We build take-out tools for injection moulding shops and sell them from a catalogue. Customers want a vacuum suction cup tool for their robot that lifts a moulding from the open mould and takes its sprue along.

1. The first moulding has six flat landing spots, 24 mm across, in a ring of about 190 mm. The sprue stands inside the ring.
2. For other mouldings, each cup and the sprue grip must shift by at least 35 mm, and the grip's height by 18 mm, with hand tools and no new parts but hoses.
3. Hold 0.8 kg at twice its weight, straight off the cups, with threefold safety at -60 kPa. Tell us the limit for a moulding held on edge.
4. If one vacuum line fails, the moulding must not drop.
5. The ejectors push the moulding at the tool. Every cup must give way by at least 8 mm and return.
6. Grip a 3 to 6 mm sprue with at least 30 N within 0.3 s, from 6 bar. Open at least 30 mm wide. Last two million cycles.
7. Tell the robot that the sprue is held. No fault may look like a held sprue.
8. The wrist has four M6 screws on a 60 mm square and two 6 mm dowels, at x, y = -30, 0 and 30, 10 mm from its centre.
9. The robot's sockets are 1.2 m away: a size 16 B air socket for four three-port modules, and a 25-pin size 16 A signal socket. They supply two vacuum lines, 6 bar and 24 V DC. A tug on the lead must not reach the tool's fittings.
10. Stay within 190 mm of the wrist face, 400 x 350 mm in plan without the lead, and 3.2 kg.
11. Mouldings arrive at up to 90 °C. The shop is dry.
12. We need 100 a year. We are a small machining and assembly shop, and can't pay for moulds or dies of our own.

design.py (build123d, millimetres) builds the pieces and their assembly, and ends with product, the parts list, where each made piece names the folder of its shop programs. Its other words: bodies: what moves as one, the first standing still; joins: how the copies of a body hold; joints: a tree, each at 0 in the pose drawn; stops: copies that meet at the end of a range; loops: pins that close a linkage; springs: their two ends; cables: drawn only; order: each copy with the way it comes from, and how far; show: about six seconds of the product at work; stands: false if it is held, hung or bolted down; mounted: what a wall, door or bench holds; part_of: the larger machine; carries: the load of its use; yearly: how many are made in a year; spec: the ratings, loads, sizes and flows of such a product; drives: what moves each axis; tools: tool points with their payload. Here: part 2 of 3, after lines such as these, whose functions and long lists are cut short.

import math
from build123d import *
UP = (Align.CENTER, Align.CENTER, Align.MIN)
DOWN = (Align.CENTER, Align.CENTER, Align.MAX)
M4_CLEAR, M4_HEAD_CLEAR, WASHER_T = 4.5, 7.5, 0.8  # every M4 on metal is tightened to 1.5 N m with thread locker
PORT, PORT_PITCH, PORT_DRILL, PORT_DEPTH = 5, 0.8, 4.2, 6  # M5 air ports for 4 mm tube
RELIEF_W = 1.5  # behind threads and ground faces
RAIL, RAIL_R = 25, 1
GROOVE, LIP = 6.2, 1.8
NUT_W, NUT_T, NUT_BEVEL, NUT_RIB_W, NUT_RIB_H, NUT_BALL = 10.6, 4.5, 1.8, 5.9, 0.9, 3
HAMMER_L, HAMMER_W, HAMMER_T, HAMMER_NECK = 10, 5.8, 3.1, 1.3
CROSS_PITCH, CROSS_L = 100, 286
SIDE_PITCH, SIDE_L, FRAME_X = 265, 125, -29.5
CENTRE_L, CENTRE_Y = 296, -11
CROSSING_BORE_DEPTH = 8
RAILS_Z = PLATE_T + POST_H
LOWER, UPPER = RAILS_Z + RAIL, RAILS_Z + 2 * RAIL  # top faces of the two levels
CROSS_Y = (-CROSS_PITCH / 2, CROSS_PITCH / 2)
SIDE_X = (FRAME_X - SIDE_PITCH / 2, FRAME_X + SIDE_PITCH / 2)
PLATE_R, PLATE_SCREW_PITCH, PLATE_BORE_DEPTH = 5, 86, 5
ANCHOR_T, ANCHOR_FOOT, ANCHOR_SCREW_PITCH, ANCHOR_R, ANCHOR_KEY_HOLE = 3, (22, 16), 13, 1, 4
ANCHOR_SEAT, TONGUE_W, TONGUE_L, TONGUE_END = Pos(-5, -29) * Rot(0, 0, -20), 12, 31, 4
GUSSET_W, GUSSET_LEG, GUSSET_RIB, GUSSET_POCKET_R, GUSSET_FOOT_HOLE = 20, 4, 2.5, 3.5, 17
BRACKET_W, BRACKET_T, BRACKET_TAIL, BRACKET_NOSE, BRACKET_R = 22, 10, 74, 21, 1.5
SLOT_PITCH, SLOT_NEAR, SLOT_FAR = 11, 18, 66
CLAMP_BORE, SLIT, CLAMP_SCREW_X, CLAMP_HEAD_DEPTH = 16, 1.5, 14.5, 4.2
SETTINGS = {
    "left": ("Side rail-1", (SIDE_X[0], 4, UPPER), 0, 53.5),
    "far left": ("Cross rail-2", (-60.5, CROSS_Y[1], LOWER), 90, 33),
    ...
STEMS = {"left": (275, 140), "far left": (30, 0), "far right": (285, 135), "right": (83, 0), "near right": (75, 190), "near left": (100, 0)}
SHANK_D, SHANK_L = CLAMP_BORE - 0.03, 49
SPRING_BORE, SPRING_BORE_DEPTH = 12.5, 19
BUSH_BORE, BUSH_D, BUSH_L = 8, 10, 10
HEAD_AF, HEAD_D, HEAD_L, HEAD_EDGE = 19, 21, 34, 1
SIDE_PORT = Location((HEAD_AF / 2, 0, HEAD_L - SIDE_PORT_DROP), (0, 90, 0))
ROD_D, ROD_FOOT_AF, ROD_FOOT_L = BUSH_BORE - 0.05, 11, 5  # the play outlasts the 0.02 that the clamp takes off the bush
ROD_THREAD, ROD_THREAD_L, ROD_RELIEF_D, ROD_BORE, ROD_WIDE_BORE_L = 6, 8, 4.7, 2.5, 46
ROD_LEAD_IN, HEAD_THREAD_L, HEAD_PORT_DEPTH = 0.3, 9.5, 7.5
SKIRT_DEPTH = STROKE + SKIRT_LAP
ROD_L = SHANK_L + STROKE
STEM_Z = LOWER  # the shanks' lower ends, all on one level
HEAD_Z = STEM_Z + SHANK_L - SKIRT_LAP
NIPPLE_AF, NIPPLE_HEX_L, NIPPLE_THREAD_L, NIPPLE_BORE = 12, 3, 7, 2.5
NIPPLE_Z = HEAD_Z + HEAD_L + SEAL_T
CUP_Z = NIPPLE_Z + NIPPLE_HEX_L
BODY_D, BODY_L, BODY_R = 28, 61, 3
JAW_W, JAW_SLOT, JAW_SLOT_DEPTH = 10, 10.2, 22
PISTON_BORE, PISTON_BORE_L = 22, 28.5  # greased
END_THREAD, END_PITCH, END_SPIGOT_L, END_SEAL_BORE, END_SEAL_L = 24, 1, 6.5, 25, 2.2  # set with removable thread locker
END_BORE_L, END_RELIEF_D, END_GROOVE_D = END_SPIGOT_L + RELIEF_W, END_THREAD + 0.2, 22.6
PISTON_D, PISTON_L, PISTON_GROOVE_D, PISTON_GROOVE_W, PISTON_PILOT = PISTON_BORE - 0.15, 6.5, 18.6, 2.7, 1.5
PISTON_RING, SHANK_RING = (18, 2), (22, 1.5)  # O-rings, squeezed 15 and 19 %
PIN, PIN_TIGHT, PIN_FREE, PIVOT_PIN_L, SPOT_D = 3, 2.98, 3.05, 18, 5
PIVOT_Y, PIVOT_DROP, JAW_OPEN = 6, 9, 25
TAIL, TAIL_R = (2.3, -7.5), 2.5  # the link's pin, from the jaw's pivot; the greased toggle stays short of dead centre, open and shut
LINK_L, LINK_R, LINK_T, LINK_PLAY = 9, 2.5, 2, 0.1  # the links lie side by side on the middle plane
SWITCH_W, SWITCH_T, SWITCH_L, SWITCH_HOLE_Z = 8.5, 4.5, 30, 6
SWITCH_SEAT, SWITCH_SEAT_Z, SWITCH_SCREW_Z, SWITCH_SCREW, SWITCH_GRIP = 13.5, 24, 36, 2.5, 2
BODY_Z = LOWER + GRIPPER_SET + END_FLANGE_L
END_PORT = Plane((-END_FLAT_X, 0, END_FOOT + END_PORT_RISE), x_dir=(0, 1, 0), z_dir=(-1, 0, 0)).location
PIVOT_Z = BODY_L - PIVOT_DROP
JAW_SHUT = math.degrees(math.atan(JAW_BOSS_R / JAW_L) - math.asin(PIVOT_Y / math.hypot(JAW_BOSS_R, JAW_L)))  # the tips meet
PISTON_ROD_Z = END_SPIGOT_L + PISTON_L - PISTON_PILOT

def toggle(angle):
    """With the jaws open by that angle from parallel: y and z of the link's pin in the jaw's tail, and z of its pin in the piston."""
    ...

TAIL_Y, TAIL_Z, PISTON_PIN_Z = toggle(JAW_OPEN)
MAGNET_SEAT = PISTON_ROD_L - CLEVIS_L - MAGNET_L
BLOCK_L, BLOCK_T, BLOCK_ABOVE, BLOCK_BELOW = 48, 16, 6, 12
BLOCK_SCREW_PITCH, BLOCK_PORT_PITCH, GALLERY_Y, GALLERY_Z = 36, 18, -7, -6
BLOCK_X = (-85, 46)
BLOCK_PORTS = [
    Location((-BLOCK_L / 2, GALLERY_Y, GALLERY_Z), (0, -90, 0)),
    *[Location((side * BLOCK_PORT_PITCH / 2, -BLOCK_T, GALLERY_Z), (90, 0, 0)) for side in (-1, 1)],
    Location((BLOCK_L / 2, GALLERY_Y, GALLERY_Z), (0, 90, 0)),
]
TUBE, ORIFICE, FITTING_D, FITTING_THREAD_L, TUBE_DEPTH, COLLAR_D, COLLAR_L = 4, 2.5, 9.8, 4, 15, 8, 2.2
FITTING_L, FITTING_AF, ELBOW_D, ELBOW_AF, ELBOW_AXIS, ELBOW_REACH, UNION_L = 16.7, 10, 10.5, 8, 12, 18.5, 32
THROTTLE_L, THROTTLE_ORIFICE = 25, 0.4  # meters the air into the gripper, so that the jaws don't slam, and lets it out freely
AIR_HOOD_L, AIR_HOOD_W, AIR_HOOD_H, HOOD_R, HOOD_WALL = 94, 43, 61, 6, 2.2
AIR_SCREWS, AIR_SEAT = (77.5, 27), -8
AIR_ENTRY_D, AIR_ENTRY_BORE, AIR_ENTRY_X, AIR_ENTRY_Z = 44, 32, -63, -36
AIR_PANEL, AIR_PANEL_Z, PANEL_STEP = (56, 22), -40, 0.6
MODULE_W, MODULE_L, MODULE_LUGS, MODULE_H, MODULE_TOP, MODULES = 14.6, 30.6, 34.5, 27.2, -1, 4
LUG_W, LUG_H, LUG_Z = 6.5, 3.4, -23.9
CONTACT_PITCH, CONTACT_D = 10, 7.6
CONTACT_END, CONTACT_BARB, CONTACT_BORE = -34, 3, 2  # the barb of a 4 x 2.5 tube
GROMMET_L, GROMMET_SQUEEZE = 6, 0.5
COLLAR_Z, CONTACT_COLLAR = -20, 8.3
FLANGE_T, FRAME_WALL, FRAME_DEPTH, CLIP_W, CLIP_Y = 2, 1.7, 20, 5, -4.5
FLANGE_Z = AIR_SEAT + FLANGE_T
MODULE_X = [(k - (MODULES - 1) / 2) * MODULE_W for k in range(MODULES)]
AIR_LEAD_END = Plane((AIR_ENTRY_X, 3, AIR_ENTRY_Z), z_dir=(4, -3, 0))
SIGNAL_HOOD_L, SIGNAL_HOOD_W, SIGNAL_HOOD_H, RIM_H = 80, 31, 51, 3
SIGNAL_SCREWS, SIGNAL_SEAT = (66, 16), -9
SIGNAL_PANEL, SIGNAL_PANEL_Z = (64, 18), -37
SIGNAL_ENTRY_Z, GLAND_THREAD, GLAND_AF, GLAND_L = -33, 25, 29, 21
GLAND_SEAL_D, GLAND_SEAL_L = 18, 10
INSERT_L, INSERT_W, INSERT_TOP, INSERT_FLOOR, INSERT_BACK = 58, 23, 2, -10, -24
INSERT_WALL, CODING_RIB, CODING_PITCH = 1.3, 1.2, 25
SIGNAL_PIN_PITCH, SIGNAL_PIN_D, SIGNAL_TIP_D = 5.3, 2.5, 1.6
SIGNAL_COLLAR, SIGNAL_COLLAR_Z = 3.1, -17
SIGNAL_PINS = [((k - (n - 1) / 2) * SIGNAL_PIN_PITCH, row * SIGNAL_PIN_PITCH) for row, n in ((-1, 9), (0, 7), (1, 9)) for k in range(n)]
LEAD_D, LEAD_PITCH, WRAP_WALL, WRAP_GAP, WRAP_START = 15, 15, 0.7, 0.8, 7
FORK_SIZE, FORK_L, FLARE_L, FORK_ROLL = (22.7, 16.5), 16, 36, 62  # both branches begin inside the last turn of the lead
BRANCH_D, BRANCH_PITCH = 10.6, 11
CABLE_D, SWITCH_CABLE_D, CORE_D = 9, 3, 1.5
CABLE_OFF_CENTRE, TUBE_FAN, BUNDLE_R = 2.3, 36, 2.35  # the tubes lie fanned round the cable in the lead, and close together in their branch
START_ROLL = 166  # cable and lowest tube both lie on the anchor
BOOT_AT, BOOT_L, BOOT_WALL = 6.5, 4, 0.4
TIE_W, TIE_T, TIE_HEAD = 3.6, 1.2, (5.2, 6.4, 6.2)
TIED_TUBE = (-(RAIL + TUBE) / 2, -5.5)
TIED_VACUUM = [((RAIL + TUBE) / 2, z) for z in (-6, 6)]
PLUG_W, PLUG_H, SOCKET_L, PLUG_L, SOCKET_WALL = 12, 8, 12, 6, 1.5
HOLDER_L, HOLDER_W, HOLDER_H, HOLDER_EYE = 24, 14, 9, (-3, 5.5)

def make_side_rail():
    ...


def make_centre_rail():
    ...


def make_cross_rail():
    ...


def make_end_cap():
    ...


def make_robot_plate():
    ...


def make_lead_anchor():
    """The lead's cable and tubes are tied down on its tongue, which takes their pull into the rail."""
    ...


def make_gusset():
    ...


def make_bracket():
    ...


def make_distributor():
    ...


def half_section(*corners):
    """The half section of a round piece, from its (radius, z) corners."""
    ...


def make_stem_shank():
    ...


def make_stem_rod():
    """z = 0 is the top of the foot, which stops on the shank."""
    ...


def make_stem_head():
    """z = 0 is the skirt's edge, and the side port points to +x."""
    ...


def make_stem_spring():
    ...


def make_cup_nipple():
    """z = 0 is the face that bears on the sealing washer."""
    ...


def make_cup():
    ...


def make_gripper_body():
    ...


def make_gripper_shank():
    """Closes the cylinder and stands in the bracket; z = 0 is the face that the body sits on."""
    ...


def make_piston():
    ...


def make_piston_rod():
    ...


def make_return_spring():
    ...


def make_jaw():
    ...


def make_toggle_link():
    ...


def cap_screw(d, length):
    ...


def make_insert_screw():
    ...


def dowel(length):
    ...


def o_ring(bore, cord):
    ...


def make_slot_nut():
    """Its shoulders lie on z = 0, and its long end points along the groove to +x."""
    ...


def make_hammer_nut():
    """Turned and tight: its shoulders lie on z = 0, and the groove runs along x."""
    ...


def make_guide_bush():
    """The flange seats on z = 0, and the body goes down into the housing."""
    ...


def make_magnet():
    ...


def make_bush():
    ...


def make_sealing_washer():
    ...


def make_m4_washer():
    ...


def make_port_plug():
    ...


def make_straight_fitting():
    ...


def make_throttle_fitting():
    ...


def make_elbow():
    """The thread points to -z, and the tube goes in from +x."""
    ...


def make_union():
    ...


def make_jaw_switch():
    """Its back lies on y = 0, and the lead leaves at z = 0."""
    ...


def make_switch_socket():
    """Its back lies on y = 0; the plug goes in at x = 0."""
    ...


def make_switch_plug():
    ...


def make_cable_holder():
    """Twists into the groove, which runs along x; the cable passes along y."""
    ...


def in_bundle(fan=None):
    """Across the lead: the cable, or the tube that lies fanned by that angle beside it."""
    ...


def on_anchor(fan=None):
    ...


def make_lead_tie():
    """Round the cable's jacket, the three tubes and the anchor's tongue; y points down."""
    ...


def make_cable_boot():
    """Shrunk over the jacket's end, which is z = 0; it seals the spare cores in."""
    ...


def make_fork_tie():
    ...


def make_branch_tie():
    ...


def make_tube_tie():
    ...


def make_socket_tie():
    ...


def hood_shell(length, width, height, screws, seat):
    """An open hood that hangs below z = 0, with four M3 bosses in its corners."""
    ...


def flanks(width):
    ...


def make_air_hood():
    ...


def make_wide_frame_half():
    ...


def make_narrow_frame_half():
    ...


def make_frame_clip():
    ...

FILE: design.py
def make_air_module():
    with BuildPart() as module:
        with Locations((0, 0, MODULE_TOP)):
            Box(MODULE_W, MODULE_L, MODULE_H, align=DOWN)
            chamfer(module.faces().sort_by(Axis.Z)[-1].edges(), 0.5)
            with GridLocations(MODULE_W, MODULE_L, 2, 2):
                Box(5, 5, 4, align=DOWN, mode=Mode.SUBTRACT)  # the corners over the latch arms
            with GridLocations(0, CONTACT_PITCH, 1, 3):
                CounterBoreHole(CONTACT_D / 2 + 0.03, CONTACT_COLLAR / 2, 2)
                with Locations((0, 0, COLLAR_Z - MODULE_TOP)):
                    Cylinder(CONTACT_COLLAR / 2 + 0.03, 2, align=UP, mode=Mode.SUBTRACT)  # the contact's collar snaps in here
                Box(MODULE_W / 2, 1.6, MODULE_H - 5, align=(Align.MIN, Align.CENTER, Align.MAX), mode=Mode.SUBTRACT)  # lets the bore spring open
        with Locations((0, 0, LUG_Z)), GridLocations(0, (MODULE_LUGS + MODULE_L) / 2, 1, 2):
            Box(LUG_W, (MODULE_LUGS - MODULE_L) / 2, LUG_H)
    return module.part


def make_air_contact():
    back, r = MODULE_TOP - MODULE_H, CONTACT_D / 2
    with BuildPart() as contact:
        revolve(half_section((1.6, MODULE_TOP - 3), (2.4, MODULE_TOP - 0.5), (r, MODULE_TOP - 0.5), (r, COLLAR_Z + 2), (CONTACT_COLLAR / 2, COLLAR_Z + 0.6), (CONTACT_COLLAR / 2, COLLAR_Z), (r, COLLAR_Z),
                             (r, back), (ORIFICE / 2, back), (ORIFICE / 2, CONTACT_END + 2.5), (CONTACT_BARB / 2, CONTACT_END + 2.5), (ORIFICE / 2, CONTACT_END),
                             (CONTACT_BORE / 2, CONTACT_END), (CONTACT_BORE / 2, COLLAR_Z)))
    return contact.part


def make_signal_hood():
    entry = Plane((SIGNAL_HOOD_L / 2, 0, SIGNAL_ENTRY_Z), z_dir=(-1, 0, 0))
    with BuildPart() as hood:
        add(hood_shell(SIGNAL_HOOD_L, SIGNAL_HOOD_W, SIGNAL_HOOD_H, SIGNAL_SCREWS, SIGNAL_SEAT))
        Box(2 * SIGNAL_HOOD_L, 2 * SIGNAL_HOOD_W, RIM_H, align=DOWN, mode=Mode.SUBTRACT)
        with BuildSketch(*flanks(SIGNAL_HOOD_W)), Locations((0, SIGNAL_PANEL_Z)):
            RectangleRounded(*SIGNAL_PANEL, 2)
        extrude(amount=PANEL_STEP)
        with Locations(entry):
            Cylinder(SIGNAL_HOOD_W / 2 - 0.5, 7, align=UP)
            Cylinder(GLAND_THREAD / 2, 7, align=UP, mode=Mode.SUBTRACT)  # M25 x 1.5
        with Locations(Plane.YZ), Locations((0, SIGNAL_SEAT, SIGNAL_HOOD_L / 2 + 2.5), (0, SIGNAL_SEAT, -SIGNAL_HOOD_L / 2 - 2.5)):
            Cylinder(1.5, 5)  # the robot's locking lever catches these
    return hood.part


def make_hood_seal():
    with BuildPart() as seal:
        with BuildSketch():
            RectangleRounded(SIGNAL_HOOD_L, SIGNAL_HOOD_W, HOOD_R)
            RectangleRounded(SIGNAL_HOOD_L - 5, SIGNAL_HOOD_W - 5.4, HOOD_R - 2.5, mode=Mode.SUBTRACT)
        extrude(amount=-RIM_H)
        fillet(seal.faces().sort_by(Axis.Z)[-1].edges(), 0.8)
    return seal.part


def make_signal_insert():
    with BuildPart() as insert:
        with BuildSketch(Plane.XY.offset(INSERT_TOP)):
            RectangleRounded(INSERT_L, INSERT_W, 4)
        extrude(amount=INSERT_BACK - INSERT_TOP)
        with BuildSketch(Plane.XY.offset(SIGNAL_SEAT)):
            RectangleRounded(SIGNAL_SCREWS[0] + 6, INSERT_W - 1, 3)
            with GridLocations(*SIGNAL_SCREWS, 2, 2):
                Circle(1.7, mode=Mode.SUBTRACT)
        extrude(amount=FLANGE_T)
        with BuildSketch(Plane.XY.offset(SIGNAL_SEAT)):
            RectangleRounded(SIGNAL_SCREWS[0] + 6, 10, 1)  # the guards of the earth contacts
        extrude(amount=INSERT_TOP - SIGNAL_SEAT)
        with BuildSketch(Plane.XY.offset(INSERT_TOP)):
            RectangleRounded(INSERT_L - 2 * INSERT_WALL, INSERT_W - 2 * INSERT_WALL, 4 - INSERT_WALL)
            with GridLocations(CODING_PITCH, INSERT_W - 2 * INSERT_WALL, 2, 2):
                Rectangle(CODING_RIB, 2 * CODING_RIB, mode=Mode.SUBTRACT)
        extrude(amount=INSERT_FLOOR - INSERT_TOP, mode=Mode.SUBTRACT)
        with Locations((0, 0, INSERT_TOP)), GridLocations(SIGNAL_SCREWS[0] - 1, 0, 2, 1):
            Box(4, 7, 8, align=DOWN, mode=Mode.SUBTRACT)
        with Locations(*SIGNAL_PINS):
            Hole(SIGNAL_PIN_D / 2)
            with Locations((0, 0, SIGNAL_COLLAR_Z)):
                Cylinder(SIGNAL_COLLAR / 2, 2, align=UP, mode=Mode.SUBTRACT)
    return insert.part


def make_signal_pin():
    with BuildPart() as pin:
        with Locations((0, 0, INSERT_BACK)):
            Cylinder(SIGNAL_PIN_D / 2, INSERT_FLOOR - INSERT_BACK + 1, align=UP)
            Cylinder(SIGNAL_TIP_D / 2, -INSERT_BACK - 1, align=UP)
        with Locations((0, 0, SIGNAL_COLLAR_Z)):
            Cone(SIGNAL_COLLAR / 2, SIGNAL_PIN_D / 2, 2, align=UP)  # latches in the insert
        chamfer(pin.edges().sort_by(Axis.Z)[-1], 0.4)
    return pin.part


def make_gland():
    """The thread points to -z."""
    with BuildPart() as gland:
        with Locations((0, 0, 7)):
            Cylinder(GLAND_AF / 2, GLAND_L - 7, align=UP)
        fillet(gland.edges().sort_by(Axis.Z)[-1], 6)
        with BuildSketch():
            RegularPolygon(GLAND_AF / 2 - 0.5, 6, major_radius=False)
            Circle(GLAND_AF / 2 + 0.7, mode=Mode.INTERSECT)
        extrude(amount=6)
        Cylinder(GLAND_THREAD / 2, 14)
        Hole(BRANCH_D / 2 - 0.15)  # squeezes the wrap
        with Locations((0, 0, GLAND_SEAL_L - 7)):
            Cylinder(GLAND_SEAL_D / 2, GLAND_SEAL_L, align=DOWN, mode=Mode.SUBTRACT)
    return gland.part


def make_gland_seal():
    with BuildPart() as seal:
        with Locations((0, 0, GLAND_SEAL_L - 7)):
            Cylinder(GLAND_SEAL_D / 2, GLAND_SEAL_L, align=DOWN)
        Hole(CABLE_D / 2)
    return seal.part


def make_entry_grommet():
    """A slit rubber disc in the air hood's entry, which grips the wrap as it runs in askew."""
    with BuildPart() as grommet:
        with BuildSketch(Plane.YZ.shift_origin((0, 0, AIR_ENTRY_Z)).offset(AIR_ENTRY_X)):
            Circle(AIR_ENTRY_BORE / 2 + GROMMET_SQUEEZE)
        extrude(amount=GROMMET_L)
        with Locations(AIR_LEAD_END):
            Cylinder(BRANCH_D / 2 - GROMMET_SQUEEZE, AIR_ENTRY_BORE, mode=Mode.SUBTRACT)
    return grommet.part


# ---------------------------------------------------------------- Where things stand


def turned(angle):
    return Rot(0, 0, angle)


def spot(place, x=0, y=0, z=0):
    return (place * Pos(x, y, z)).position


def way(place, x=0, y=0, z=0):
    return (spot(place, x, y, z) - place.position).normalized()


def slot_lead(heading):
    """How far one slot's screw is ahead of the middle, where a bracket lies askew on its rail."""
    skew = (heading + 45) % 90 - 45
    return SLOT_PITCH / 2 * math.tan(math.radians(skew))


OVER = Rot(180, 0, 0)
CROSS_RAILS = [Pos(FRAME_X, y, LOWER - RAIL / 2) for y in CROSS_Y]
SIDE_RAILS = [Pos(x, 0, UPPER - RAIL / 2) * turned(90) for x in SIDE_X]
CENTRE_RAIL = Pos(0, CENTRE_Y, UPPER - RAIL / 2) * turned(90)
RAIL_ENDS = [place * Rot(0, 90 * end, 0) * Pos(0, 0, length / 2) for places, length in ((CROSS_RAILS, CROSS_L), (SIDE_RAILS, SIDE_L), ([CENTRE_RAIL], CENTRE_L)) for place in places for end in (-1, 1)]
GUSSETS = [Pos(RAIL / 2, y, LOWER) for y in CROSS_Y]
BLOCKS = [Pos(x, CROSS_Y[0] + RAIL / 2, LOWER - RAIL / 2) * turned(180) for x in BLOCK_X]
BRACKETS = {name: Pos(at) * turned(heading) * Pos(reach, 0, 0 if name in STEMS else -BRACKET_T) for name, (_, at, heading, reach) in SETTINGS.items()}
ANCHOR = Pos(SIDE_X[0], CROSS_Y[0], RAILS_Z - ANCHOR_T)
STEM_AXES = {name: Pos(spot(BRACKETS[name]).X, spot(BRACKETS[name]).Y) for name in STEMS}
HEADS = {name: STEM_AXES[name] * Pos(0, 0, HEAD_Z) * turned(port) for name, (port, _) in STEMS.items()}
STEM_ELBOWS = {name: STEM_AXES[name] * Pos(0, 0, STEM_Z - ROD_FOOT_L) * turned(elbow) * OVER for name, (_, elbow) in STEMS.items()}


def pair(rail_name, middle, pitch, grip):
    """Two fastenings in one groove, with the long ends of their nuts pointing apart."""
    return [(rail_name, middle * turned(angle) * Pos(pitch / 2, 0), grip) for angle in (180, 0)]


def bracket_screws(name):
    rail_name, at, heading, _ = SETTINGS[name]
    middle = Pos(at) * turned(0 if "Cross" in rail_name else 90) * (Pos() if name in STEMS else OVER)
    return pair(rail_name, middle, math.hypot(SLOT_PITCH, 2 * slot_lead(heading)), BRACKET_T)


# Rail fastenings: the rail, a place on its face with x along the groove and z outward, and the thickness under the screw's head
PLATE_SCREWS = [screw for k, y in enumerate(CROSS_Y, 1) for screw in pair(f"Cross rail-{k}", Pos(0, y, RAILS_Z) * OVER, PLATE_SCREW_PITCH, RAILS_Z - PLATE_BORE_DEPTH)]
CROSSING_SCREWS = [screw for k, x in enumerate(SIDE_X, 1) for screw in pair(f"Side rail-{k}", Pos(x, 0, LOWER) * turned(90) * OVER, CROSS_PITCH, RAIL - CROSSING_BORE_DEPTH)]
GUSSET_SCREWS = [*[(f"Cross rail-{k}", place * Pos(GUSSET_FOOT_HOLE, 0), GUSSET_LEG) for k, place in enumerate(GUSSETS, 1)],
                 *[("Centre rail-1", place * Pos(0, 0, RAIL / 2) * Plane.YZ.location, GUSSET_LEG) for place in GUSSETS]]
BLOCK_SCREWS = [screw for place in BLOCKS for screw in pair("Cross rail-1", place * Rot(90, 0, 0), BLOCK_SCREW_PITCH, BLOCK_T)]
BRACKET_SCREWS = [screw for name in SETTINGS for screw in bracket_screws(name)]
RAIL_SCREWS = PLATE_SCREWS + CROSSING_SCREWS + GUSSET_SCREWS + BLOCK_SCREWS + BRACKET_SCREWS
ANCHOR_SCREWS = pair("Cross rail-1", ANCHOR * Pos(0, 0, ANCHOR_T) * OVER, ANCHOR_SCREW_PITCH, ANCHOR_T)  # short hammer nuts, which leave the crossing screw between them free
CLAMP_SCREW = Pos(CLAMP_SCREW_X, BRACKET_W / 2 - CLAMP_HEAD_DEPTH, BRACKET_T / 2) * Rot(-90, 0, 0)

GRIPPER = Pos(spot(BRACKETS["gripper"]).X, spot(BRACKETS["gripper"]).Y, BODY_Z)
JAW_SIDES = [GRIPPER, GRIPPER * turned(180)]
JAWS = [side * Pos(0, PIVOT_Y, PIVOT_Z) * Rot(-JAW_OPEN, 0, 0) for side in JAW_SIDES]
LINK_SLOPE, LINK_SHUT = (math.degrees(math.acos(toggle(angle)[0] / LINK_L)) for angle in (JAW_OPEN, JAW_SHUT))
LINKS = [side * Pos(LINK_PLAY / 2, TAIL_Y / 2, (TAIL_Z + PISTON_PIN_Z) / 2) * Plane.YZ.location * turned(LINK_SLOPE) for side in JAW_SIDES]
SWITCH = GRIPPER * Pos(0, -SWITCH_SEAT, SWITCH_SCREW_Z - SWITCH_HOLE_Z)
GRIPPER_FITTING = GRIPPER * END_PORT
BLOCK_ELBOWS = [place * BLOCK_PORTS[2] for place in BLOCKS]
BLOCK_FITTINGS = [place * BLOCK_PORTS[k] for place in BLOCKS for k in (0, 1, 3)]

UNION = Pos(SIDE_X[0] - RAIL / 2 - 8.5, -39, UPPER - RAIL / 2 + TIED_TUBE[1]) * turned(-13) * Rot(90, 0, 0)
SOCKET = Pos(-157, CROSS_Y[0] - RAIL / 2, LOWER - RAIL / 2)
HOLDER = Pos(-136, CROSS_Y[0], LOWER)
TUBE_TIE = Pos(SIDE_X[0], -10, UPPER - RAIL / 2) * Rot(90, 0, 0)
SOCKET_TIE = Pos(SIDE_X[0] + RAIL / 2 + TIE_W / 2 + 0.2, CROSS_Y[0], LOWER - RAIL / 2) * Plane.YZ.location
AIR_PLUG = Pos(27, -33.5, UPPER + AIR_HOOD_H) * turned(-4)
SIGNAL_PLUG = Pos(-93.5, -66, 140.5) * turned(88.5) * Rot(-5, 0, 0)
GLAND = SIGNAL_PLUG * Pos(SIGNAL_HOOD_L / 2, 0, SIGNAL_ENTRY_Z) * Rot(0, 90, 0)
AIR_CONTACTS = [AIR_PLUG * Pos(x, row * CONTACT_PITCH) for x in MODULE_X for row in (-1, 0, 1)]


def corners(place, pitch, z):
    return [place * Pos(x * pitch[0] / 2, y * pitch[1] / 2, z) for x in (-1, 1) for y in (-1, 1)]


# ---------------------------------------------------------------- The lead, as it lies coiled

FORK, FORK_WAY = Vector(110, -55, 103), (0.2, 1, 0.2)
LEAD_SEAT = ANCHOR * ANCHOR_SEAT * Pos(0, 0, ANCHOR_T + on_anchor().Y + CABLE_D / 2)


def curve(points, start, end):
    return Edge.make_spline([Vector(p) for p in points], [Vector(start).normalized(), Vector(end).normalized()], scale=False)


def across(path, s):
    """The plane across a lead at s millimetres along it: x to its right, y downward."""
    share = min(max(s / path.length, 0), 1)
    ahead = path % share
    return Plane(path @ share, x_dir=ahead.cross(Vector(0, 0, 1)), z_dir=ahead)


def rolled(x, y=0):
    return Vector(x, y).rotate(Axis.Z, FORK_ROLL)


LEAD = curve([
    spot(LEAD_SEAT, WRAP_START), (-139, -89, 39), (-110, -98, 51), (-76, -106, 68), (-40, -108, 82), (-5, -108, 90), (25, -102, 95), (51, -91, 98), (73, -72, 100), (88, -47, 102),
    (97, -19, 103), (98, 13, 103), (80, 51, 101), (58, 79, 101), (40, 95, 98), (22, 105, 94), (-4, 112, 89), (-43, 110, 88), (-74, 97, 87), (-96, 77, 88), (-111, 56, 92),
    (-122, 33, 97), (-128, 7, 99), (-127, -22, 96), (-121, -49, 88), (-110, -74, 81), (-96, -97, 80), (-77, -116, 84), (-51, -130, 87), (-21, -138, 89), (9, -139, 89),
    (37, -133, 88), (64, -120, 88), (86, -101, 91), (102, -78, 97),
    FORK], way(LEAD_SEAT, 1), FORK_WAY)
FORK_START = LEAD.length - FORK_L
BRANCH_WAY = across(LEAD, FORK_START).z_dir


def in_fork(side):
    """Where a branch lies in the lead's last turn."""
    return [across(LEAD, FORK_START + FORK_L * k / 2).from_local_coords(rolled(side * (BRANCH_D / 2 + 0.05))) for k in range(3)]


SIGNAL_BRANCH = curve([
    *in_fork(1),
    (117, -35, 102), (116, -13, 106), (110, 8, 112), (96, 30, 116), (73, 44, 116), (51, 55, 116), (29, 64, 116), (7, 69, 115), (-17, 71, 112), (-42, 66, 110), (-64, 50, 108),
    (-81, 26, 107),
    spot(GLAND, z=GLAND_L + 2), spot(GLAND, z=GLAND_L - 4), spot(GLAND, z=GLAND_SEAL_L - 6)], BRANCH_WAY, way(GLAND, z=-1))
AIR_BRANCH = curve([
    *in_fork(-1),
    (107, -35, 113), (104, -17, 117), (100, 2, 119), (87, 21, 120), (65, 34, 120), (39, 50, 112), (18, 58, 104), (-2, 63, 94), (-24, 62, 85), (-44, 54, 79), (-56, 36, 79),
    (-58, 15, 86), (-54, -4, 96),
    *[spot(AIR_PLUG * AIR_LEAD_END.location, z=z) for z in (-5, 0, 6, 14)]], BRANCH_WAY, way(AIR_PLUG * AIR_LEAD_END.location, z=1))
LEAD_TIE = across(LEAD, 0).location * Pos(0, 0, -WRAP_START)
CABLE_END = LEAD_TIE * Pos(on_anchor()) * Pos(0, 0, -BOOT_AT - BOOT_L)
FORK_TIE = across(LEAD, FORK_START + TIE_W / 2).location * turned(FORK_ROLL)
BRANCH_TIES = [across(path, FORK_L + s).location * turned(head) for path, s, head in ((SIGNAL_BRANCH, 18, -10), (SIGNAL_BRANCH, 157, 100), (AIR_BRANCH, 7, -110))]


def spiral_wrap(path, d, pitch, begin=0):
    """A strip wound left-handed round the path, from the angle given. On the lead it opens out to the fork's oval."""
    steps, turns = 12, round(path.length / pitch) - 1
    pitch, step = (path.length + WRAP_GAP) / (turns + 1), 2 * math.pi / steps

    def point(k, ahead, inset):
        s = ahead + k * pitch / steps
        opened = min(max(1 + (s - FORK_START) / FLARE_L, 0), 1)
        wide, high = ((d + (size - d) * opened) / 2 - inset for size in FORK_SIZE)
        angle = math.radians(begin) + k * step
        return across(path, s).from_local_coords(rolled(-wide * math.cos(angle), high * math.sin(angle)))

    def rim(ahead, inset):
        """One edge of the strip, turn by turn."""
        points = {k: point(k, ahead, inset) for k in range(-1, turns * steps + 2)}
        tangents = {k: (points[k + 1] - points[k - 1]) * (step / math.sin(step) / 2) for k in range(0, turns * steps + 1, steps)}
        return [Edge.make_spline([points[k + n] for n in range(steps + 1)], [tangents[k], tangents[k + steps]], parameters=list(range(steps + 1)), scale=False)
                for k in range(0, turns * steps, steps)]

    rims = [rim(0, WRAP_WALL), rim(pitch - WRAP_GAP, WRAP_WALL), rim(pitch - WRAP_GAP, 0), rim(0, 0)]
    sides = [Face.make_surface_from_curves(a, b) for k in range(4) for a, b in zip(rims[k - 1], rims[k])]
    ends = [Face.make_surface_from_curves(*(Edge.make_line(rims[a][k] @ t, rims[b][k] @ t) for a, b in ((0, 1), (3, 2)))) for k, t in ((0, 0), (-1, 1))]
    return Solid(Shell(sides + ends)).fix()


def make_lead_wrap():
    return spiral_wrap(LEAD, LEAD_D, LEAD_PITCH, begin=210)


def make_signal_wrap():
    return spiral_wrap(SIGNAL_BRANCH, BRANCH_D, BRANCH_PITCH)


def make_air_wrap():
    return spiral_wrap(AIR_BRANCH, BRANCH_D, BRANCH_PITCH)


if __name__ == "__main__":
    cross_rail, side_rail, end_cap, gusset, bracket, distributor = make_cross_rail(), make_side_rail(), make_end_cap(), make_gusset(), make_bracket(), make_distributor()
    shank, bush, rod, head, stem_spring, nipple, cup = make_stem_shank(), make_bush(), make_stem_rod(), make_stem_head(), make_stem_spring(), make_cup_nipple(), make_cup()
    jaw, link, pivot_pin, link_pin = make_jaw(), make_toggle_link(), dowel(PIVOT_PIN_L), dowel(JAW_W)
    slot_nut, hammer_nut, m4_washer, sealing_washer = make_slot_nut(), make_hammer_nut(), make_m4_washer(), make_sealing_washer()
    port_plug, elbow, fitting = make_port_plug(), make_elbow(), make_straight_fitting()
    m4x8, m4x10, m4x12, m4x16, m4x22, m4x30 = (cap_screw(4, length) for length in (8, 10, 12, 16, 22, 30))
    module, contact, clip, signal_pin = make_air_module(), make_air_contact(), make_frame_clip(), make_signal_pin()
    insert_screw, branch_tie, along_x = make_insert_screw(), make_branch_tie(), Rot(0, 90, 0)
    assembly = Compound(children=[
        Pos(0, 0, 0) * make_robot_plate(),  # Robot plate-1
        *[place * cross_rail for place in CROSS_RAILS],  # Cross rail
        *[place * side_rail for place in SIDE_RAILS],  # Side rail
        CENTRE_RAIL * make_centre_rail(),  # Centre rail-1
        *[place * end_cap for place in RAIL_ENDS],  # End cap
        *[place * gusset for place in GUSSETS],  # Gusset
        *[place * distributor for place in BLOCKS],  # Distributor
        ANCHOR * make_lead_anchor(),  # Lead anchor-1
        *[face * Pos(0, 0, -LIP) * slot_nut for _, face, _ in RAIL_SCREWS],  # Slot nut
        *[face * Pos(0, 0, -LIP) * hammer_nut for _, face, _ in ANCHOR_SCREWS],  # Hammer nut
        *[face * Pos(0, 0, grip) * m4x8 for _, face, grip in ANCHOR_SCREWS],  # Anchor screw
        *[face * Pos(0, 0, grip) * m4x30 for _, face, grip in PLATE_SCREWS],  # Plate screw
        *[face * Pos(0, 0, grip) * m4x22 for _, face, grip in CROSSING_SCREWS],  # Crossing screw
        *[face * Pos(0, 0, grip) * m4x10 for _, face, grip in GUSSET_SCREWS],  # Gusset screw
        *[face * Pos(0, 0, grip) * m4x22 for _, face, grip in BLOCK_SCREWS],  # Distributor screw
        *[face * Pos(0, 0, grip) * m4_washer for _, face, grip in BRACKET_SCREWS],  # Bracket washer
        *[face * Pos(0, 0, grip + WASHER_T) * m4x16 for _, face, grip in BRACKET_SCREWS],  # Bracket screw
        *[place * bracket for place in BRACKETS.values()],  # Bracket
        *[place * CLAMP_SCREW * m4x16 for place in BRACKETS.values()],  # Clamp screw
        *[axis * Pos(0, 0, STEM_Z) * shank for axis in STEM_AXES.values()],  # Stem shank
        *[axis * Pos(0, 0, STEM_Z + z) * bush for axis in STEM_AXES.values() for z in (0, SHANK_L - SPRING_BORE_DEPTH - BUSH_L)],  # Bush
        *[axis * Pos(0, 0, STEM_Z + SHANK_L - SPRING_BORE_DEPTH) * stem_spring for axis in STEM_AXES.values()],  # Stem spring
        *[axis * Pos(0, 0, STEM_Z) * rod for axis in STEM_AXES.values()],  # Stem rod
        *[place * head for place in HEADS.values()],  # Stem head
        *[place * SIDE_PORT * port_plug for place in HEADS.values()],  # Port plug
        *[place * Pos(0, 0, HEAD_L) * sealing_washer for place in HEADS.values()],  # Sealing washer
        *[axis * Pos(0, 0, NIPPLE_Z) * nipple for axis in STEM_AXES.values()],  # Cup nipple
        *[axis * Pos(0, 0, CUP_Z) * cup for axis in STEM_AXES.values()],  # Cup
        *[place * elbow for place in [*STEM_ELBOWS.values(), *BLOCK_ELBOWS]],  # Elbow
        *[place * fitting for place in BLOCK_FITTINGS],  # Straight fitting
        GRIPPER_FITTING * make_throttle_fitting(),  # Throttle fitting-1
        GRIPPER * make_gripper_body(),  # Gripper body-1
        GRIPPER * make_gripper_shank(),  # Gripper shank-1
        GRIPPER * Pos(0, 0, END_SEAL_L / 2) * o_ring(*SHANK_RING),  # Shank seal-1
        GRIPPER * Pos(0, 0, PISTON_BORE_L) * OVER * make_guide_bush(),  # Guide bush-1
        GRIPPER * Pos(0, 0, END_SPIGOT_L) * make_piston(),  # Piston-1
        GRIPPER * Pos(0, 0, PISTON_ROD_Z) * make_piston_rod(),  # Piston rod-1
        GRIPPER * Pos(0, 0, PISTON_ROD_Z + MAGNET_SEAT) * make_magnet(),  # Magnet-1
        GRIPPER * Pos(0, 0, END_SPIGOT_L - WASHER_T) * m4_washer,  # Piston washer-1
        GRIPPER * Pos(0, 0, END_SPIGOT_L - WASHER_T) * OVER * m4x12,  # Piston screw-1
        GRIPPER * Pos(0, 0, END_SPIGOT_L + PISTON_L / 2) * o_ring(*PISTON_RING),  # Piston seal-1
        GRIPPER * Pos(0, 0, END_SPIGOT_L + PISTON_L) * make_return_spring(),  # Return spring-1
        *[place * jaw for place in JAWS],  # Jaw
        *[place * link for place in LINKS],  # Toggle link
        *[place * Pos(-PIVOT_PIN_L / 2, 0) * along_x * pivot_pin for place in JAWS],  # Pivot pin
        *[place * Pos(-JAW_W / 2, *TAIL) * along_x * link_pin for place in JAWS],  # Tail pin
        GRIPPER * Pos(-JAW_W / 2, 0, PISTON_PIN_Z) * along_x * link_pin,  # Piston pin-1
        SWITCH * make_jaw_switch(),  # Jaw switch-1
        SWITCH * Pos(0, -SWITCH_GRIP, SWITCH_HOLE_Z) * Rot(90, 0, 0) * cap_screw(SWITCH_SCREW, 6),  # Switch screw-1
        SOCKET * make_switch_socket(),  # Switch socket-1
        SOCKET * make_switch_plug(),  # Switch plug-1
        HOLDER * make_cable_holder(),  # Cable holder-1
        UNION * make_union(),  # Union-1
        AIR_PLUG * make_air_hood(),  # Air hood-1
        AIR_PLUG * make_wide_frame_half(),  # Wide frame half-1
        AIR_PLUG * make_narrow_frame_half(),  # Narrow frame half-1
        *[AIR_PLUG * Pos(end * (AIR_SCREWS[0] / 2 - 1.5), CLIP_Y, FLANGE_Z) * clip for end in (-1, 1)],  # Frame clip
        *[AIR_PLUG * Pos(x, 0) * module for x in MODULE_X],  # Air module
        *[place * contact for place in AIR_CONTACTS],  # Air contact
        SIGNAL_PLUG * make_signal_hood(),  # Signal hood-1
        SIGNAL_PLUG * make_hood_seal(),  # Hood seal-1
        SIGNAL_PLUG * make_signal_insert(),  # Signal insert-1
        *[SIGNAL_PLUG * Pos(at) * signal_pin for at in SIGNAL_PINS],  # Signal pin

        *[place * insert_screw for place in corners(AIR_PLUG, AIR_SCREWS, FLANGE_Z) + corners(SIGNAL_PLUG, SIGNAL_SCREWS, SIGNAL_SEAT + FLANGE_T)],  # Insert screw
        GLAND * make_gland(),  # Gland-1
        GLAND * make_gland_seal(),  # Gland seal-1
        AIR_PLUG * make_entry_grommet(),  # Entry grommet-1
        Pos(0, 0, 0) * make_lead_wrap(),  # Lead wrap-1
        Pos(0, 0, 0) * make_signal_wrap(),  # Signal wrap-1
        Pos(0, 0, 0) * make_air_wrap(),  # Air wrap-1
        LEAD_TIE * make_lead_tie(),  # Lead tie-1
        CABLE_END * make_cable_boot(),  # Cable boot-1
        FORK_TIE * make_fork_tie(),  # Fork tie-1
        *[place * branch_tie for place in BRANCH_TIES],  # Branch tie
        TUBE_TIE * make_tube_tie(),  # Tube tie-1
        SOCKET_TIE * make_socket_tie(),  # Socket tie-1
    ])


def made(folder, material, finish, **more):
    return {"folder": folder, "material": material, "finish": finish, **more}


def unit(name, material, finish, grams, **more):
    return {"bought": name, "material": material, "finish": finish, "grams": grams, **more}


def thread(male, d, pitch, start, end):
    return {"male": male, "d": d, "pitch": pitch, "from": list(start), "to": list(end)}


def hood_threads(screws, seat):
    return [thread(False, 3, 0.5, spot(place), spot(place, z=-9)) for place in corners(Pos(), screws, seat)]


ALUMINIUM, PROFILE, SILVER, BLACK = "aluminium 6061-T6", "aluminium 6063-T6", "anodised aluminium", "#17171a anodise"
PORT_THREAD = [thread(True, PORT, PORT_PITCH, (0, 0, 0), (0, 0, -FITTING_THREAD_L))]
HINGED_FRAME, SIGNAL_HOOD, SIGNAL_INSERT = "hinged frame for 4 modules, size 16 B, with fixing clips", "hood size 16 A, side entry M25, with seal", "male crimp insert size 16 A, 25 pins, 50 V 10 A"
BELLOWS_CUP = "bellows suction cup 20 mm, 2.5 folds, silicone, M5 male, 11 N"
SWITCH_CONNECTOR, DOME_GLAND = "keyed sensor connector with latch, 3 poles, 32 V 3 A", "low dome gland M25 x 1.5 with seal, cable 9 to 17 mm, polyamide"
PIECES = {
    "Robot plate": made("robot_plate", ALUMINIUM, SILVER),
    "Cross rail": made("cross_rail", PROFILE, SILVER),
    "Side rail": made("side_rail", PROFILE, SILVER),
    "Centre rail": made("centre_rail", PROFILE, SILVER),
    "Gusset": made("gusset", PROFILE, SILVER),
    "Bracket": made("bracket", ALUMINIUM, SILVER),
    "Distributor": made("distributor", ALUMINIUM, BLACK),
    "Lead anchor": made("lead_anchor", "aluminium 5052-H32", BLACK),
    "Stem shank": made("stem_shank", ALUMINIUM, SILVER),
    "Stem rod": made("stem_rod", "stainless steel 303", "stainless steel", threads=[thread(True, ROD_THREAD, 1, (0, 0, ROD_L + RELIEF_W), (0, 0, ROD_L + ROD_THREAD_L))]),
    "Stem spring": made("stem_spring", "stainless steel 304", "stainless steel"),
    "Stem head": made("stem_head", ALUMINIUM, SILVER, threads=[thread(False, ROD_THREAD, 1, (0, 0, SKIRT_DEPTH), (0, 0, SKIRT_DEPTH + HEAD_THREAD_L)), thread(False, PORT, PORT_PITCH, (0, 0, HEAD_L), (0, 0, HEAD_L - HEAD_PORT_DEPTH))]),
    "Gripper body": made("gripper_body", ALUMINIUM, BLACK, threads=[thread(False, END_THREAD, END_PITCH, (0, 0, END_SEAL_L), (0, 0, END_BORE_L - RELIEF_W))]),
    "Gripper shank": made("gripper_shank", ALUMINIUM, BLACK, threads=[thread(True, END_THREAD, END_PITCH, (0, 0, END_SEAL_L), (0, 0, END_SPIGOT_L))]),
    "Piston": made("piston", "acetal (POM)", "white plastic"),
    "Piston rod": made("piston_rod", "stainless steel 303", "stainless steel"),
    "Return spring": made("return_spring", "spring steel", "steel"),
    "Jaw": made("jaw", "alloy steel 42CrMo4", "blackened steel"),
    "Toggle link": made("toggle_link", "stainless steel 304", "stainless steel"),
    "Cup": unit(BELLOWS_CUP, "silicone", "#0f52d9 rubber", 2.1),
    "Cup nipple": unit(BELLOWS_CUP, ALUMINIUM, SILVER, 1.7, threads=[thread(True, PORT, PORT_PITCH, (0, 0, -RELIEF_W), (0, 0, -NIPPLE_THREAD_L))]),
    "End cap": unit("end cap for 25 x 25 rail", "PA6-GF30", "black plastic", 1.8),
    "Slot nut": unit("T-slot nut for profile 25, slot 6, M4, drop-in with ball, steel", "mild steel", "zinc steel", 6.1, threads=[thread(False, 4, 0.7, (0, 0, NUT_RIB_H), (0, 0, -NUT_T))]),
    "Hammer nut": unit("hammer nut for profile 20, slot 6, M4, steel", "mild steel", "zinc steel", 1.2, threads=[thread(False, 4, 0.7, (0, 0, HAMMER_NECK), (0, 0, -HAMMER_T))]),
    "Anchor screw": {"bought": "ISO4762 M4x8", "finish": "stainless steel"},
    "Plate screw": {"bought": "ISO4762 M4x30", "finish": "stainless steel"},
    "Crossing screw": {"bought": "ISO4762 M4x22", "finish": "stainless steel"},
    "Gusset screw": {"bought": "ISO4762 M4x10", "finish": "stainless steel"},
    "Distributor screw": {"bought": "ISO4762 M4x22", "finish": "stainless steel"},
    "Bracket screw": {"bought": "ISO4762 M4x16", "finish": "stainless steel"},
    "Bracket washer": {"bought": "ISO7089 M4", "finish": "stainless steel"},
    "Clamp screw": {"bought": "ISO4762 M4x16", "finish": "stainless steel"},
    "Switch screw": {"bought": "ISO4762 M2.5x6", "finish": "stainless steel"},
    "Insert screw": {"bought": "ISO7045 M3x8"},
    **{name: unit(f"hardened dowel pin {PIN} m6 x {length}, steel, ISO 8734", "hardened steel, 60 HRC", "ground steel", grams)
       for name, length, grams in (("Pivot pin", PIVOT_PIN_L, 1), ("Tail pin", JAW_W, 0.55), ("Piston pin", JAW_W, 0.55))},
    "Shank seal": {"bought": "ORING 22x1.5"},
    "Piston seal": {"bought": "ORING 18x2"},
    "Piston screw": {"bought": "ISO4762 M4x12", "finish": "stainless steel"},
    "Piston washer": {"bought": "NYLON M4"},
    "Magnet": {"bought": "MAGNET 5x8"},
    "Guide bush": unit("flanged plain bush 8 x 10 x 5.5, flange 15, plastic, 40 MPa", "filled pa6 with solid lubricant", "dark grey plastic", 0.37),
    "Sealing washer": {"bought": "NYLON M5"},
    "Bush": unit("wrapped composite bush 8 x 10 x 10", "mild steel strip with sintered bronze and PTFE lining", "tin-plated steel", 2.1),
    "Port plug": unit("blanking plug M5 with captive seal, 10 bar", "brass", "nickel", 1.6, threads=PORT_THREAD),
    "Elbow": unit("push-in elbow M5, 4 mm tube, swivelling, 10 bar", "pbt", "black plastic", 5.2, threads=PORT_THREAD),
    "Straight fitting": unit("push-in pneumatic fitting M5, 4 mm tube, straight, 10 bar", "brass", "nickel", 7.7, threads=PORT_THREAD),
    "Throttle fitting": unit(f"push-in fitting M5, 4 mm tube, straight, with fixed one-way throttle {THROTTLE_ORIFICE} mm, meter-in, 10 bar", "brass", "nickel", 11, threads=PORT_THREAD),
    "Union": unit("push-in union, 4 mm tube, 10 bar", "pbt", "white plastic", 3),
    "Jaw switch": unit("magnetic cylinder switch 8.5 x 4.5 x 30, teach-in window, 0.1 mm repeatability, 24 V DC 100 mA, PNP normally open, 3 wires", "pbt", "#e0bc14 plastic", 3),
    "Switch socket": unit(SWITCH_CONNECTOR, "pbt", "white plastic", 1.5),
    "Switch plug": unit(SWITCH_CONNECTOR, "pc", "#e0303c plastic", 1),
    "Cable holder": unit("twist-in cable holder for slot 6", "pa6", "black plastic", 2.3),
    "Cable boot": unit("adhesive-lined heat-shrink boot for a 9 mm cable", "LDPE", "#3a3f4a plastic", 0.15, flexible=True),
    "Air hood": unit("hood size 16 B, side entry M32, 4 pegs", "aluminium A380", "#8b9096 paint", 140, threads=hood_threads(AIR_SCREWS, AIR_SEAT)),
    "Wide frame half": unit(HINGED_FRAME, "zinc", "zinc", 33),
    "Narrow frame half": unit(HINGED_FRAME, "zinc", "zinc", 24),
    "Frame clip": unit(HINGED_FRAME, "pa6", "#d8323c plastic", 0.2),
    "Air module": unit("pneumatic module, 3 ports, 14.6 x 34.5 x 27.2", "PC", "#1c8fe6 plastic", 9),
    "Air contact": unit("pneumatic contact for 4 mm tube, without shut-off, 8 bar", "acetal (POM)", "black plastic", 1.4),
    "Signal hood": unit(SIGNAL_HOOD, "aluminium A380", "#9aa1a9 paint", 75, threads=[*hood_threads(SIGNAL_SCREWS, SIGNAL_SEAT), thread(False, GLAND_THREAD, 1.5, (SIGNAL_HOOD_L / 2, 0, SIGNAL_ENTRY_Z), (SIGNAL_HOOD_L / 2 - 7, 0, SIGNAL_ENTRY_Z))]),
    "Hood seal": unit(SIGNAL_HOOD, "rubber NBR", "black rubber", 2.4),
    "Signal insert": unit(SIGNAL_INSERT, "PC", "#dcdcc8 plastic", 25),
    "Signal pin": unit(SIGNAL_INSERT, "brass", "silver", 0.6),
    "Gland": unit(DOME_GLAND, "pa6", "#e4e7ea plastic", 16, threads=[thread(True, GLAND_THREAD, 1.5, (0, 0, 0), (0, 0, -7))]),
    "Gland seal": unit(DOME_GLAND, "rubber NBR", "black rubber", 1.6),
    "Entry grommet": unit("slit grommet for a 32 mm entry", "rubber EPDM", "black rubber", 5.2),
    "Lead wrap": unit("spiral wrap 15 mm, polyethylene", "LDPE", "#a7b2bf plastic", 29, flexible=True),
    "Signal wrap": unit("spiral wrap 10 mm, polyethylene, for the cable", "LDPE", "#b2bac4 plastic", 6, flexible=True),
    "Air wrap": unit("spiral wrap 10 mm, polyethylene, for the tubes", "LDPE", "#a7b2bf plastic", 6, flexible=True),
    **{name: unit(f"cable tie 3.6 x {length}, nylon, 180 N", "pa66", "black plastic", grams, flexible=True)
       for name, length, grams in (("Lead tie", 140, 0.5), ("Fork tie", 140, 0.5), ("Branch tie", 140, 0.4), ("Tube tie", 200, 0.8), ("Socket tie", 200, 0.8))},
}

# ---------------------------------------------------------------- Tubes and wires


def in_fitting(body, place, length=FITTING_L):
    return body, spot(place, z=length), way(place, z=1)


def in_elbow(body, place):
    return body, spot(place, ELBOW_REACH, 0, ELBOW_AXIS), way(place, 1)


def backward(stations):
    return [(body, at, -ahead) for body, at, ahead in stations[::-1]]


def seated(mouth):
    """The end of a tube that is pushed home in the fitting with that mouth."""
    body, at, out = mouth
    return [(body, at - out * (TUBE_DEPTH - 0.5), out), mouth]


def between(start, points, end):
    """Stations on the frame, along a smooth curve that leaves start and runs into end against its direction."""
    path = curve([start[1], *points, end[1]], start[2], -end[2])
    return [("frame", Vector(p), path.tangent_at(Vector(p))) for p in points]


def tube_run(start, points, end):
    return [*seated(start), *between(start, points, end), *backward(seated(end))]


def wrapped(path, offset_at, step, length=None):
    """Stations inside a wrap, at the offset that the function gives for each length."""
    def at(s):
        return across(path, s).from_local_coords(offset_at(s))
    length = length or path.length
    count = round(length / step)
    lengths = [length * k / count for k in range(count + 1)]
    return [("coil", at(s), (at(min(s + 0.2, path.length)) - at(max(s - 0.2, 0))).normalized()) for s in lengths]


def under_tie(tie, at, sense):
    return [("frame", spot(tie, *at, end * sense * TIE_W / 2), way(tie, z=sense)) for end in (-1, 1)]


def in_lead(fan=None):
    """From the tie on the anchor, the bundle twists along the lead until it lies as the fork does."""
    length = FORK_START - FLARE_L
    tied = under_tie(LEAD_TIE, (on_anchor(fan).X, on_anchor(fan).Y), 1)
    return [*tied, *wrapped(LEAD, lambda s: in_bundle(fan).rotate(Axis.Z, START_ROLL + (FORK_ROLL - START_ROLL) * s / length), 20, length)]


def lead_start(stations):
    return backward(stations[:1])[0]


def to_air_plug(fan, angle, row):
    """One of the three tubes, from the lead's start to a contact of the last module."""
    offset = Vector(BUNDLE_R, 0).rotate(Axis.Z, angle + FORK_ROLL)
    dip = ("coil", spot(AIR_PLUG, MODULE_X[-1] - 20, row * CONTACT_PITCH, CONTACT_END - 18), way(AIR_PLUG, 1))
    level = ("coil", spot(AIR_PLUG, -AIR_HOOD_L / 2 + 14, -10 - offset.X, AIR_ENTRY_Z - offset.Y - 3), way(AIR_PLUG, 1, 0, -0.3))
    return [*in_lead(fan), *wrapped(AIR_BRANCH, lambda s: offset, 15), level, dip, ("coil", spot(AIR_PLUG, MODULE_X[-1], row * CONTACT_PITCH, MODULE_TOP - MODULE_H), Vector(0, 0, 1))]


def to_tie(mouth, points, tied):
    return [*seated(mouth), *between(mouth, points, backward(tied)[-1]), *tied]


def to_lead(stations, points, lead):
    return [*stations, *between(stations[-1], points, lead_start(lead)), *lead]


def line(d, finish, stations):
    return {"d": d, "finish": finish, "through": [list(station) for station in stations]}


CUP_TUBES = {  # cut to length once the brackets are set; each distributor serves every other cup
    "left": ([(-144, 23, 37), (-157, 9, 36), (-149, -10, 36)], in_elbow("frame", BLOCK_ELBOWS[0])),
    "far right": ([(-9, 100, 34), (-20, 80, 27), (-12, 55, 24), (-10, 27, 24), (-27, 11, 26), (-65, 12, 34)], in_fitting("frame", BLOCK_FITTINGS[1])),
    "near right": ([(-3, -78, 32), (-11, -59, 24), (-16, -38, 27)], in_fitting("frame", BLOCK_FITTINGS[0])),
    "right": ([(118, -1, 38), (124, -21, 37), (107, -34, 36)], in_fitting("frame", BLOCK_FITTINGS[3])),
    "far left": ([(-18, 83, 20), (7, 53, 14), (17, 36, 20), (41, 18, 31)], in_fitting("frame", BLOCK_FITTINGS[4])),
    "near left": ([(-16, -79, 24), (-1, -60, 16), (-3, -40, 17), (-1, -17, 28)], in_elbow("frame", BLOCK_ELBOWS[1])),
}
VACUUM_A = to_lead(to_tie(in_fitting("frame", BLOCK_FITTINGS[2]), [], under_tie(SOCKET_TIE, TIED_VACUUM[0], -1)),
                   [(-172, -34, 34), (-185, -48, 27), (-184, -75, 29)], to_air_plug(TUBE_FAN, -60, -1))
VACUUM_B = to_lead(to_tie(in_fitting("frame", BLOCK_FITTINGS[5]), [(-55, -29, 51), (-111, -31, 52)], under_tie(SOCKET_TIE, TIED_VACUUM[1], -1)),
                   [(-170, -33, 48), (-184, -46, 45), (-184, -67, 45)], to_air_plug(-TUBE_FAN, 60, 0))
UNION_NEAR, UNION_FAR = [("frame", spot(UNION, z=end * UNION_L / 2), way(UNION, z=end)) for end in (1, -1)]
PRESSURE = to_lead(seated(UNION_NEAR), [(-186, -70, 55), (-183, -77, 43)], to_air_plug(0, 180, 1))
GRIPPER_TUBE = [*to_tie(in_fitting("gripper", GRIPPER_FITTING, THROTTLE_L), [(-89, 26, 23), (-125, 29, 33), (-159, 28, 45), (-178, 11, 55)], under_tie(TUBE_TIE, TIED_TUBE, 1)),
                *backward(seated(UNION_FAR))]

SWITCH_END = ("gripper", spot(SWITCH, 0, -SWITCH_T / 2, -3), Vector(0, 0, -1))
EYE_FAR, EYE_NEAR = [("frame", spot(HOLDER, HOLDER_EYE[0], 8 * end, HOLDER_EYE[1]), Vector(0, end, 0)) for end in (1, -1)]
SOCKET_END = ("frame", spot(SOCKET, SOCKET_L, -PLUG_H / 2), Vector(1, 0, 0))
SWITCH_LEAD = [SWITCH_END, *between(SWITCH_END, [(-36, 7, 66), (-47, 1, 53), (-66, -7, 50), (-94, -12, 57), (-124, -18, 62)], EYE_FAR), *backward([EYE_FAR]),
               EYE_NEAR, *between(EYE_NEAR, [(-134, -81, 64), (-110, -84, 52), (-112, -71, 41)], SOCKET_END), *backward([SOCKET_END])]
SIGNAL_CABLE = [("frame", spot(CABLE_END), way(CABLE_END, z=1)), *in_lead(), *wrapped(SIGNAL_BRANCH, lambda s: Vector(), 15), ("coil", spot(GLAND, z=-10), way(GLAND, z=-1))]
CORE_LOOP = [(-182, -68, 39), (-177, -64, 45)]
CORES = {"brown plastic": 1, "blue plastic": 0, "black plastic": -1}


def core_to_plug(row):
    """A slack loop from the tied jacket to the plug."""
    start = ("frame", spot(CABLE_END, 0, -row * CORE_D), way(CABLE_END, z=-1))
    end = ("frame", spot(SOCKET, -PLUG_L, -PLUG_H / 2, 2 * row), Vector(-1, 0, 0))
    return [start, *between(start, [(x, y, z + 2 * row) for x, y, z in CORE_LOOP], end), *backward([end])]


def core_to_pin(row):
    _, at, ahead = SIGNAL_CABLE[-1]
    return [("coil", at + way(SIGNAL_PLUG, y=1) * row * CORE_D, ahead), ("coil", spot(SIGNAL_PLUG, 3 * SIGNAL_PIN_PITCH, row * SIGNAL_PIN_PITCH, INSERT_BACK), way(SIGNAL_PLUG, z=1))]


# Supplies, all from the robot through the two plugs; its valves, ejectors, vacuum switches and stop circuit stay on the robot:
#   vacuum A and B, -60 kPa: two contacts of the air plug, a 4 mm tube each, a distributor each, three cups each
#   air, 6 bar: a third contact, the white tube, the union, the one-way throttle, the gripper's shank; the robot's 3/2 valve vents it to open the jaws
#   24 V DC, 0.1 A: brown core +24 V, blue core 0 V, black core the jaw switch's PNP output to a robot input; signal plug, three cores of a 12 x 0.5 cable (nine are spare), latched connector, the switch's grey lead
#   With the pins' play, a sprue of 8 to 3 mm stops the piston at 3.1 to 5.1 mm, and empty jaws at 6; the switch is taught to be on from 2 to 5.5, and only then may the mould close
#   Open jaws, empty jaws, lost air, a pulled plug and a broken core all read off
#   The robot fuses the 24 V; the plugs carry nothing higher, so their earth terminals stay unused
CABLES = [
    *[line(TUBE, "black plastic", tube_run(in_elbow(f"{name} stem", STEM_ELBOWS[name]), points, end)) for name, (points, end) in CUP_TUBES.items()],
    line(TUBE, "black plastic", VACUUM_A),
    line(TUBE, "black plastic", VACUUM_B),
    line(TUBE, "white plastic", PRESSURE),
    line(TUBE, "black plastic", GRIPPER_TUBE),
    line(SWITCH_CABLE_D, "grey plastic", SWITCH_LEAD),
    line(CABLE_D, "#a9adb2 plastic", SIGNAL_CABLE),
    *[line(CORE_D, finish, run(row)) for finish, row in CORES.items() for run in (core_to_plug, core_to_pin)],
]


def copies(piece, *numbers):
    return [f"{piece}-{k}" for k in numbers]


def every(piece, count):
    return copies(piece, *range(1, count + 1))


def put(names, source=None, travel=30, **more):
    return {"put": [names] if isinstance(names, str) else names, **({"from": list(source), "travel": travel} if source else {}), **more}


ABOVE, BELOW, LEFT, RIGHT, NEAR, FAR = (0, 0, 1), (0, 0, -1), (-1, 0, 0), (1, 0, 0), (0, -1, 0), (0, 1, 0)
NUMBER = {name: k for k, name in enumerate(SETTINGS, 1)}
AIR_PLUG_PARTS = ["Air hood-1", "Entry grommet-1", "Wide frame half-1", "Narrow frame half-1", *every("Frame clip", 2), *every("Air module", MODULES), *every("Air contact", len(AIR_CONTACTS))]
SIGNAL_PLUG_PARTS = ["Signal hood-1", "Hood seal-1", "Signal insert-1", *every("Signal pin", len(SIGNAL_PINS)), "Gland-1", "Gland seal-1"]

BODIES = {
    "frame": ["Robot plate-1"],
    "coil": [*AIR_PLUG_PARTS, *SIGNAL_PLUG_PARTS, *every("Insert screw", 8), "Lead wrap-1", "Signal wrap-1", "Air wrap-1", "Fork tie-1", *every("Branch tie", 3)],
    "gripper bracket": ["Bracket-7", "Clamp screw-7"],
    "gripper": ["Gripper body-1", "Gripper shank-1", "Shank seal-1", "Guide bush-1", "Return spring-1", *every("Pivot pin", 2), "Jaw switch-1", "Switch screw-1", "Throttle fitting-1"],
    "piston": ["Piston-1", "Piston seal-1", "Piston rod-1", "Piston washer-1", "Piston screw-1", "Magnet-1", "Piston pin-1"],
}
JOINS = [
    *[[f"End cap-{k + 1}", name, "press"] for k, name in enumerate(name for name in [*every("Cross rail", 2), *every("Side rail", 2), "Centre rail-1"] for _ in range(2))],
    ["Guide bush-1", "Gripper body-1", "press"], ["Magnet-1", "Piston rod-1", "glue"],
    *[[f"Air contact-{k + 1}", f"Air module-{k // 3 + 1}", "snap"] for k in range(len(AIR_CONTACTS))],
    *[[name, "Signal insert-1", "snap"] for name in every("Signal pin", len(SIGNAL_PINS))],
    ["Cable holder-1", "Cross rail-1", "clamp"], ["Tube tie-1", "Side rail-1", "tie"], ["Socket tie-1", "Cross rail-1", "tie"], ["Socket tie-1", "Switch socket-1", "tie"],
    ["Gland-1", "Signal wrap-1", "clamp"], ["Entry grommet-1", "Air hood-1", "press"], ["Entry grommet-1", "Air wrap-1", "clamp"],
    ["Lead tie-1", "Lead anchor-1", "tie"], ["Fork tie-1", "Lead wrap-1", "tie"],
    ["Branch tie-1", "Signal wrap-1", "tie"], ["Branch tie-2", "Signal wrap-1", "tie"], ["Branch tie-3", "Air wrap-1", "tie"],
]
# The limp lead and its plugs lie on the tool. For use they are unwound and plugged into the robot, and the lead's cable and tubes stay tied to the anchor.
COIL_LIFT = 150
JOINTS = [{"name": "coil", "type": "slide", "on": "frame", "moves": "coil", "at": spot(AIR_PLUG), "axis": ABOVE, "range": [0, COIL_LIFT], "loose": True}]
STOPS, SPRINGS, LOOPS = [], [], []


def setting_range(name):
    """From slot end to slot end; on an upper rail the stem's shank or the gripper's body meets the rail first."""
    rail_name, _, heading, reach = SETTINGS[name]
    lead = abs(slot_lead(heading))
    nearest = SLOT_NEAR + lead if "Cross" in rail_name else (RAIL + (SHANK_D if name in STEMS else BODY_D)) / 2
    return [nearest - reach, SLOT_FAR - lead - reach]


def slid_out(*names):
    return {f"{name} setting": setting_range(name)[1] for name in names}


MAKE_WAY = {"far right": slid_out("far left"), "near right": slid_out("near left"), "gripper": slid_out("far left")}
for name, k in NUMBER.items():
    joint, (inward, outward) = f"{name} setting", setting_range(name)
    JOINTS.append({"name": joint, "type": "slide", "on": "frame", "moves": f"{name} bracket", "at": spot(BRACKETS[name]), "axis": way(BRACKETS[name], 1), "range": [inward, outward],
                   "holds_by": [f"Bracket washer-{2 * k}", f"Bracket-{k}"], "after": {"coil": COIL_LIFT, **MAKE_WAY.get(name, {})}})
    rail_name = SETTINGS[name][0]
    inner_stop = [f"Bracket-{k}", f"Bracket screw-{2 * k - 1}"] if "Cross" in rail_name else [f"Stem shank-{k}" if name in STEMS else "Gripper body-1", rail_name]
    STOPS += [{"joint": joint, "at": inward, "between": inner_stop}, {"joint": joint, "at": outward, "between": [f"Bracket-{k}", f"Bracket screw-{2 * k}"]}]
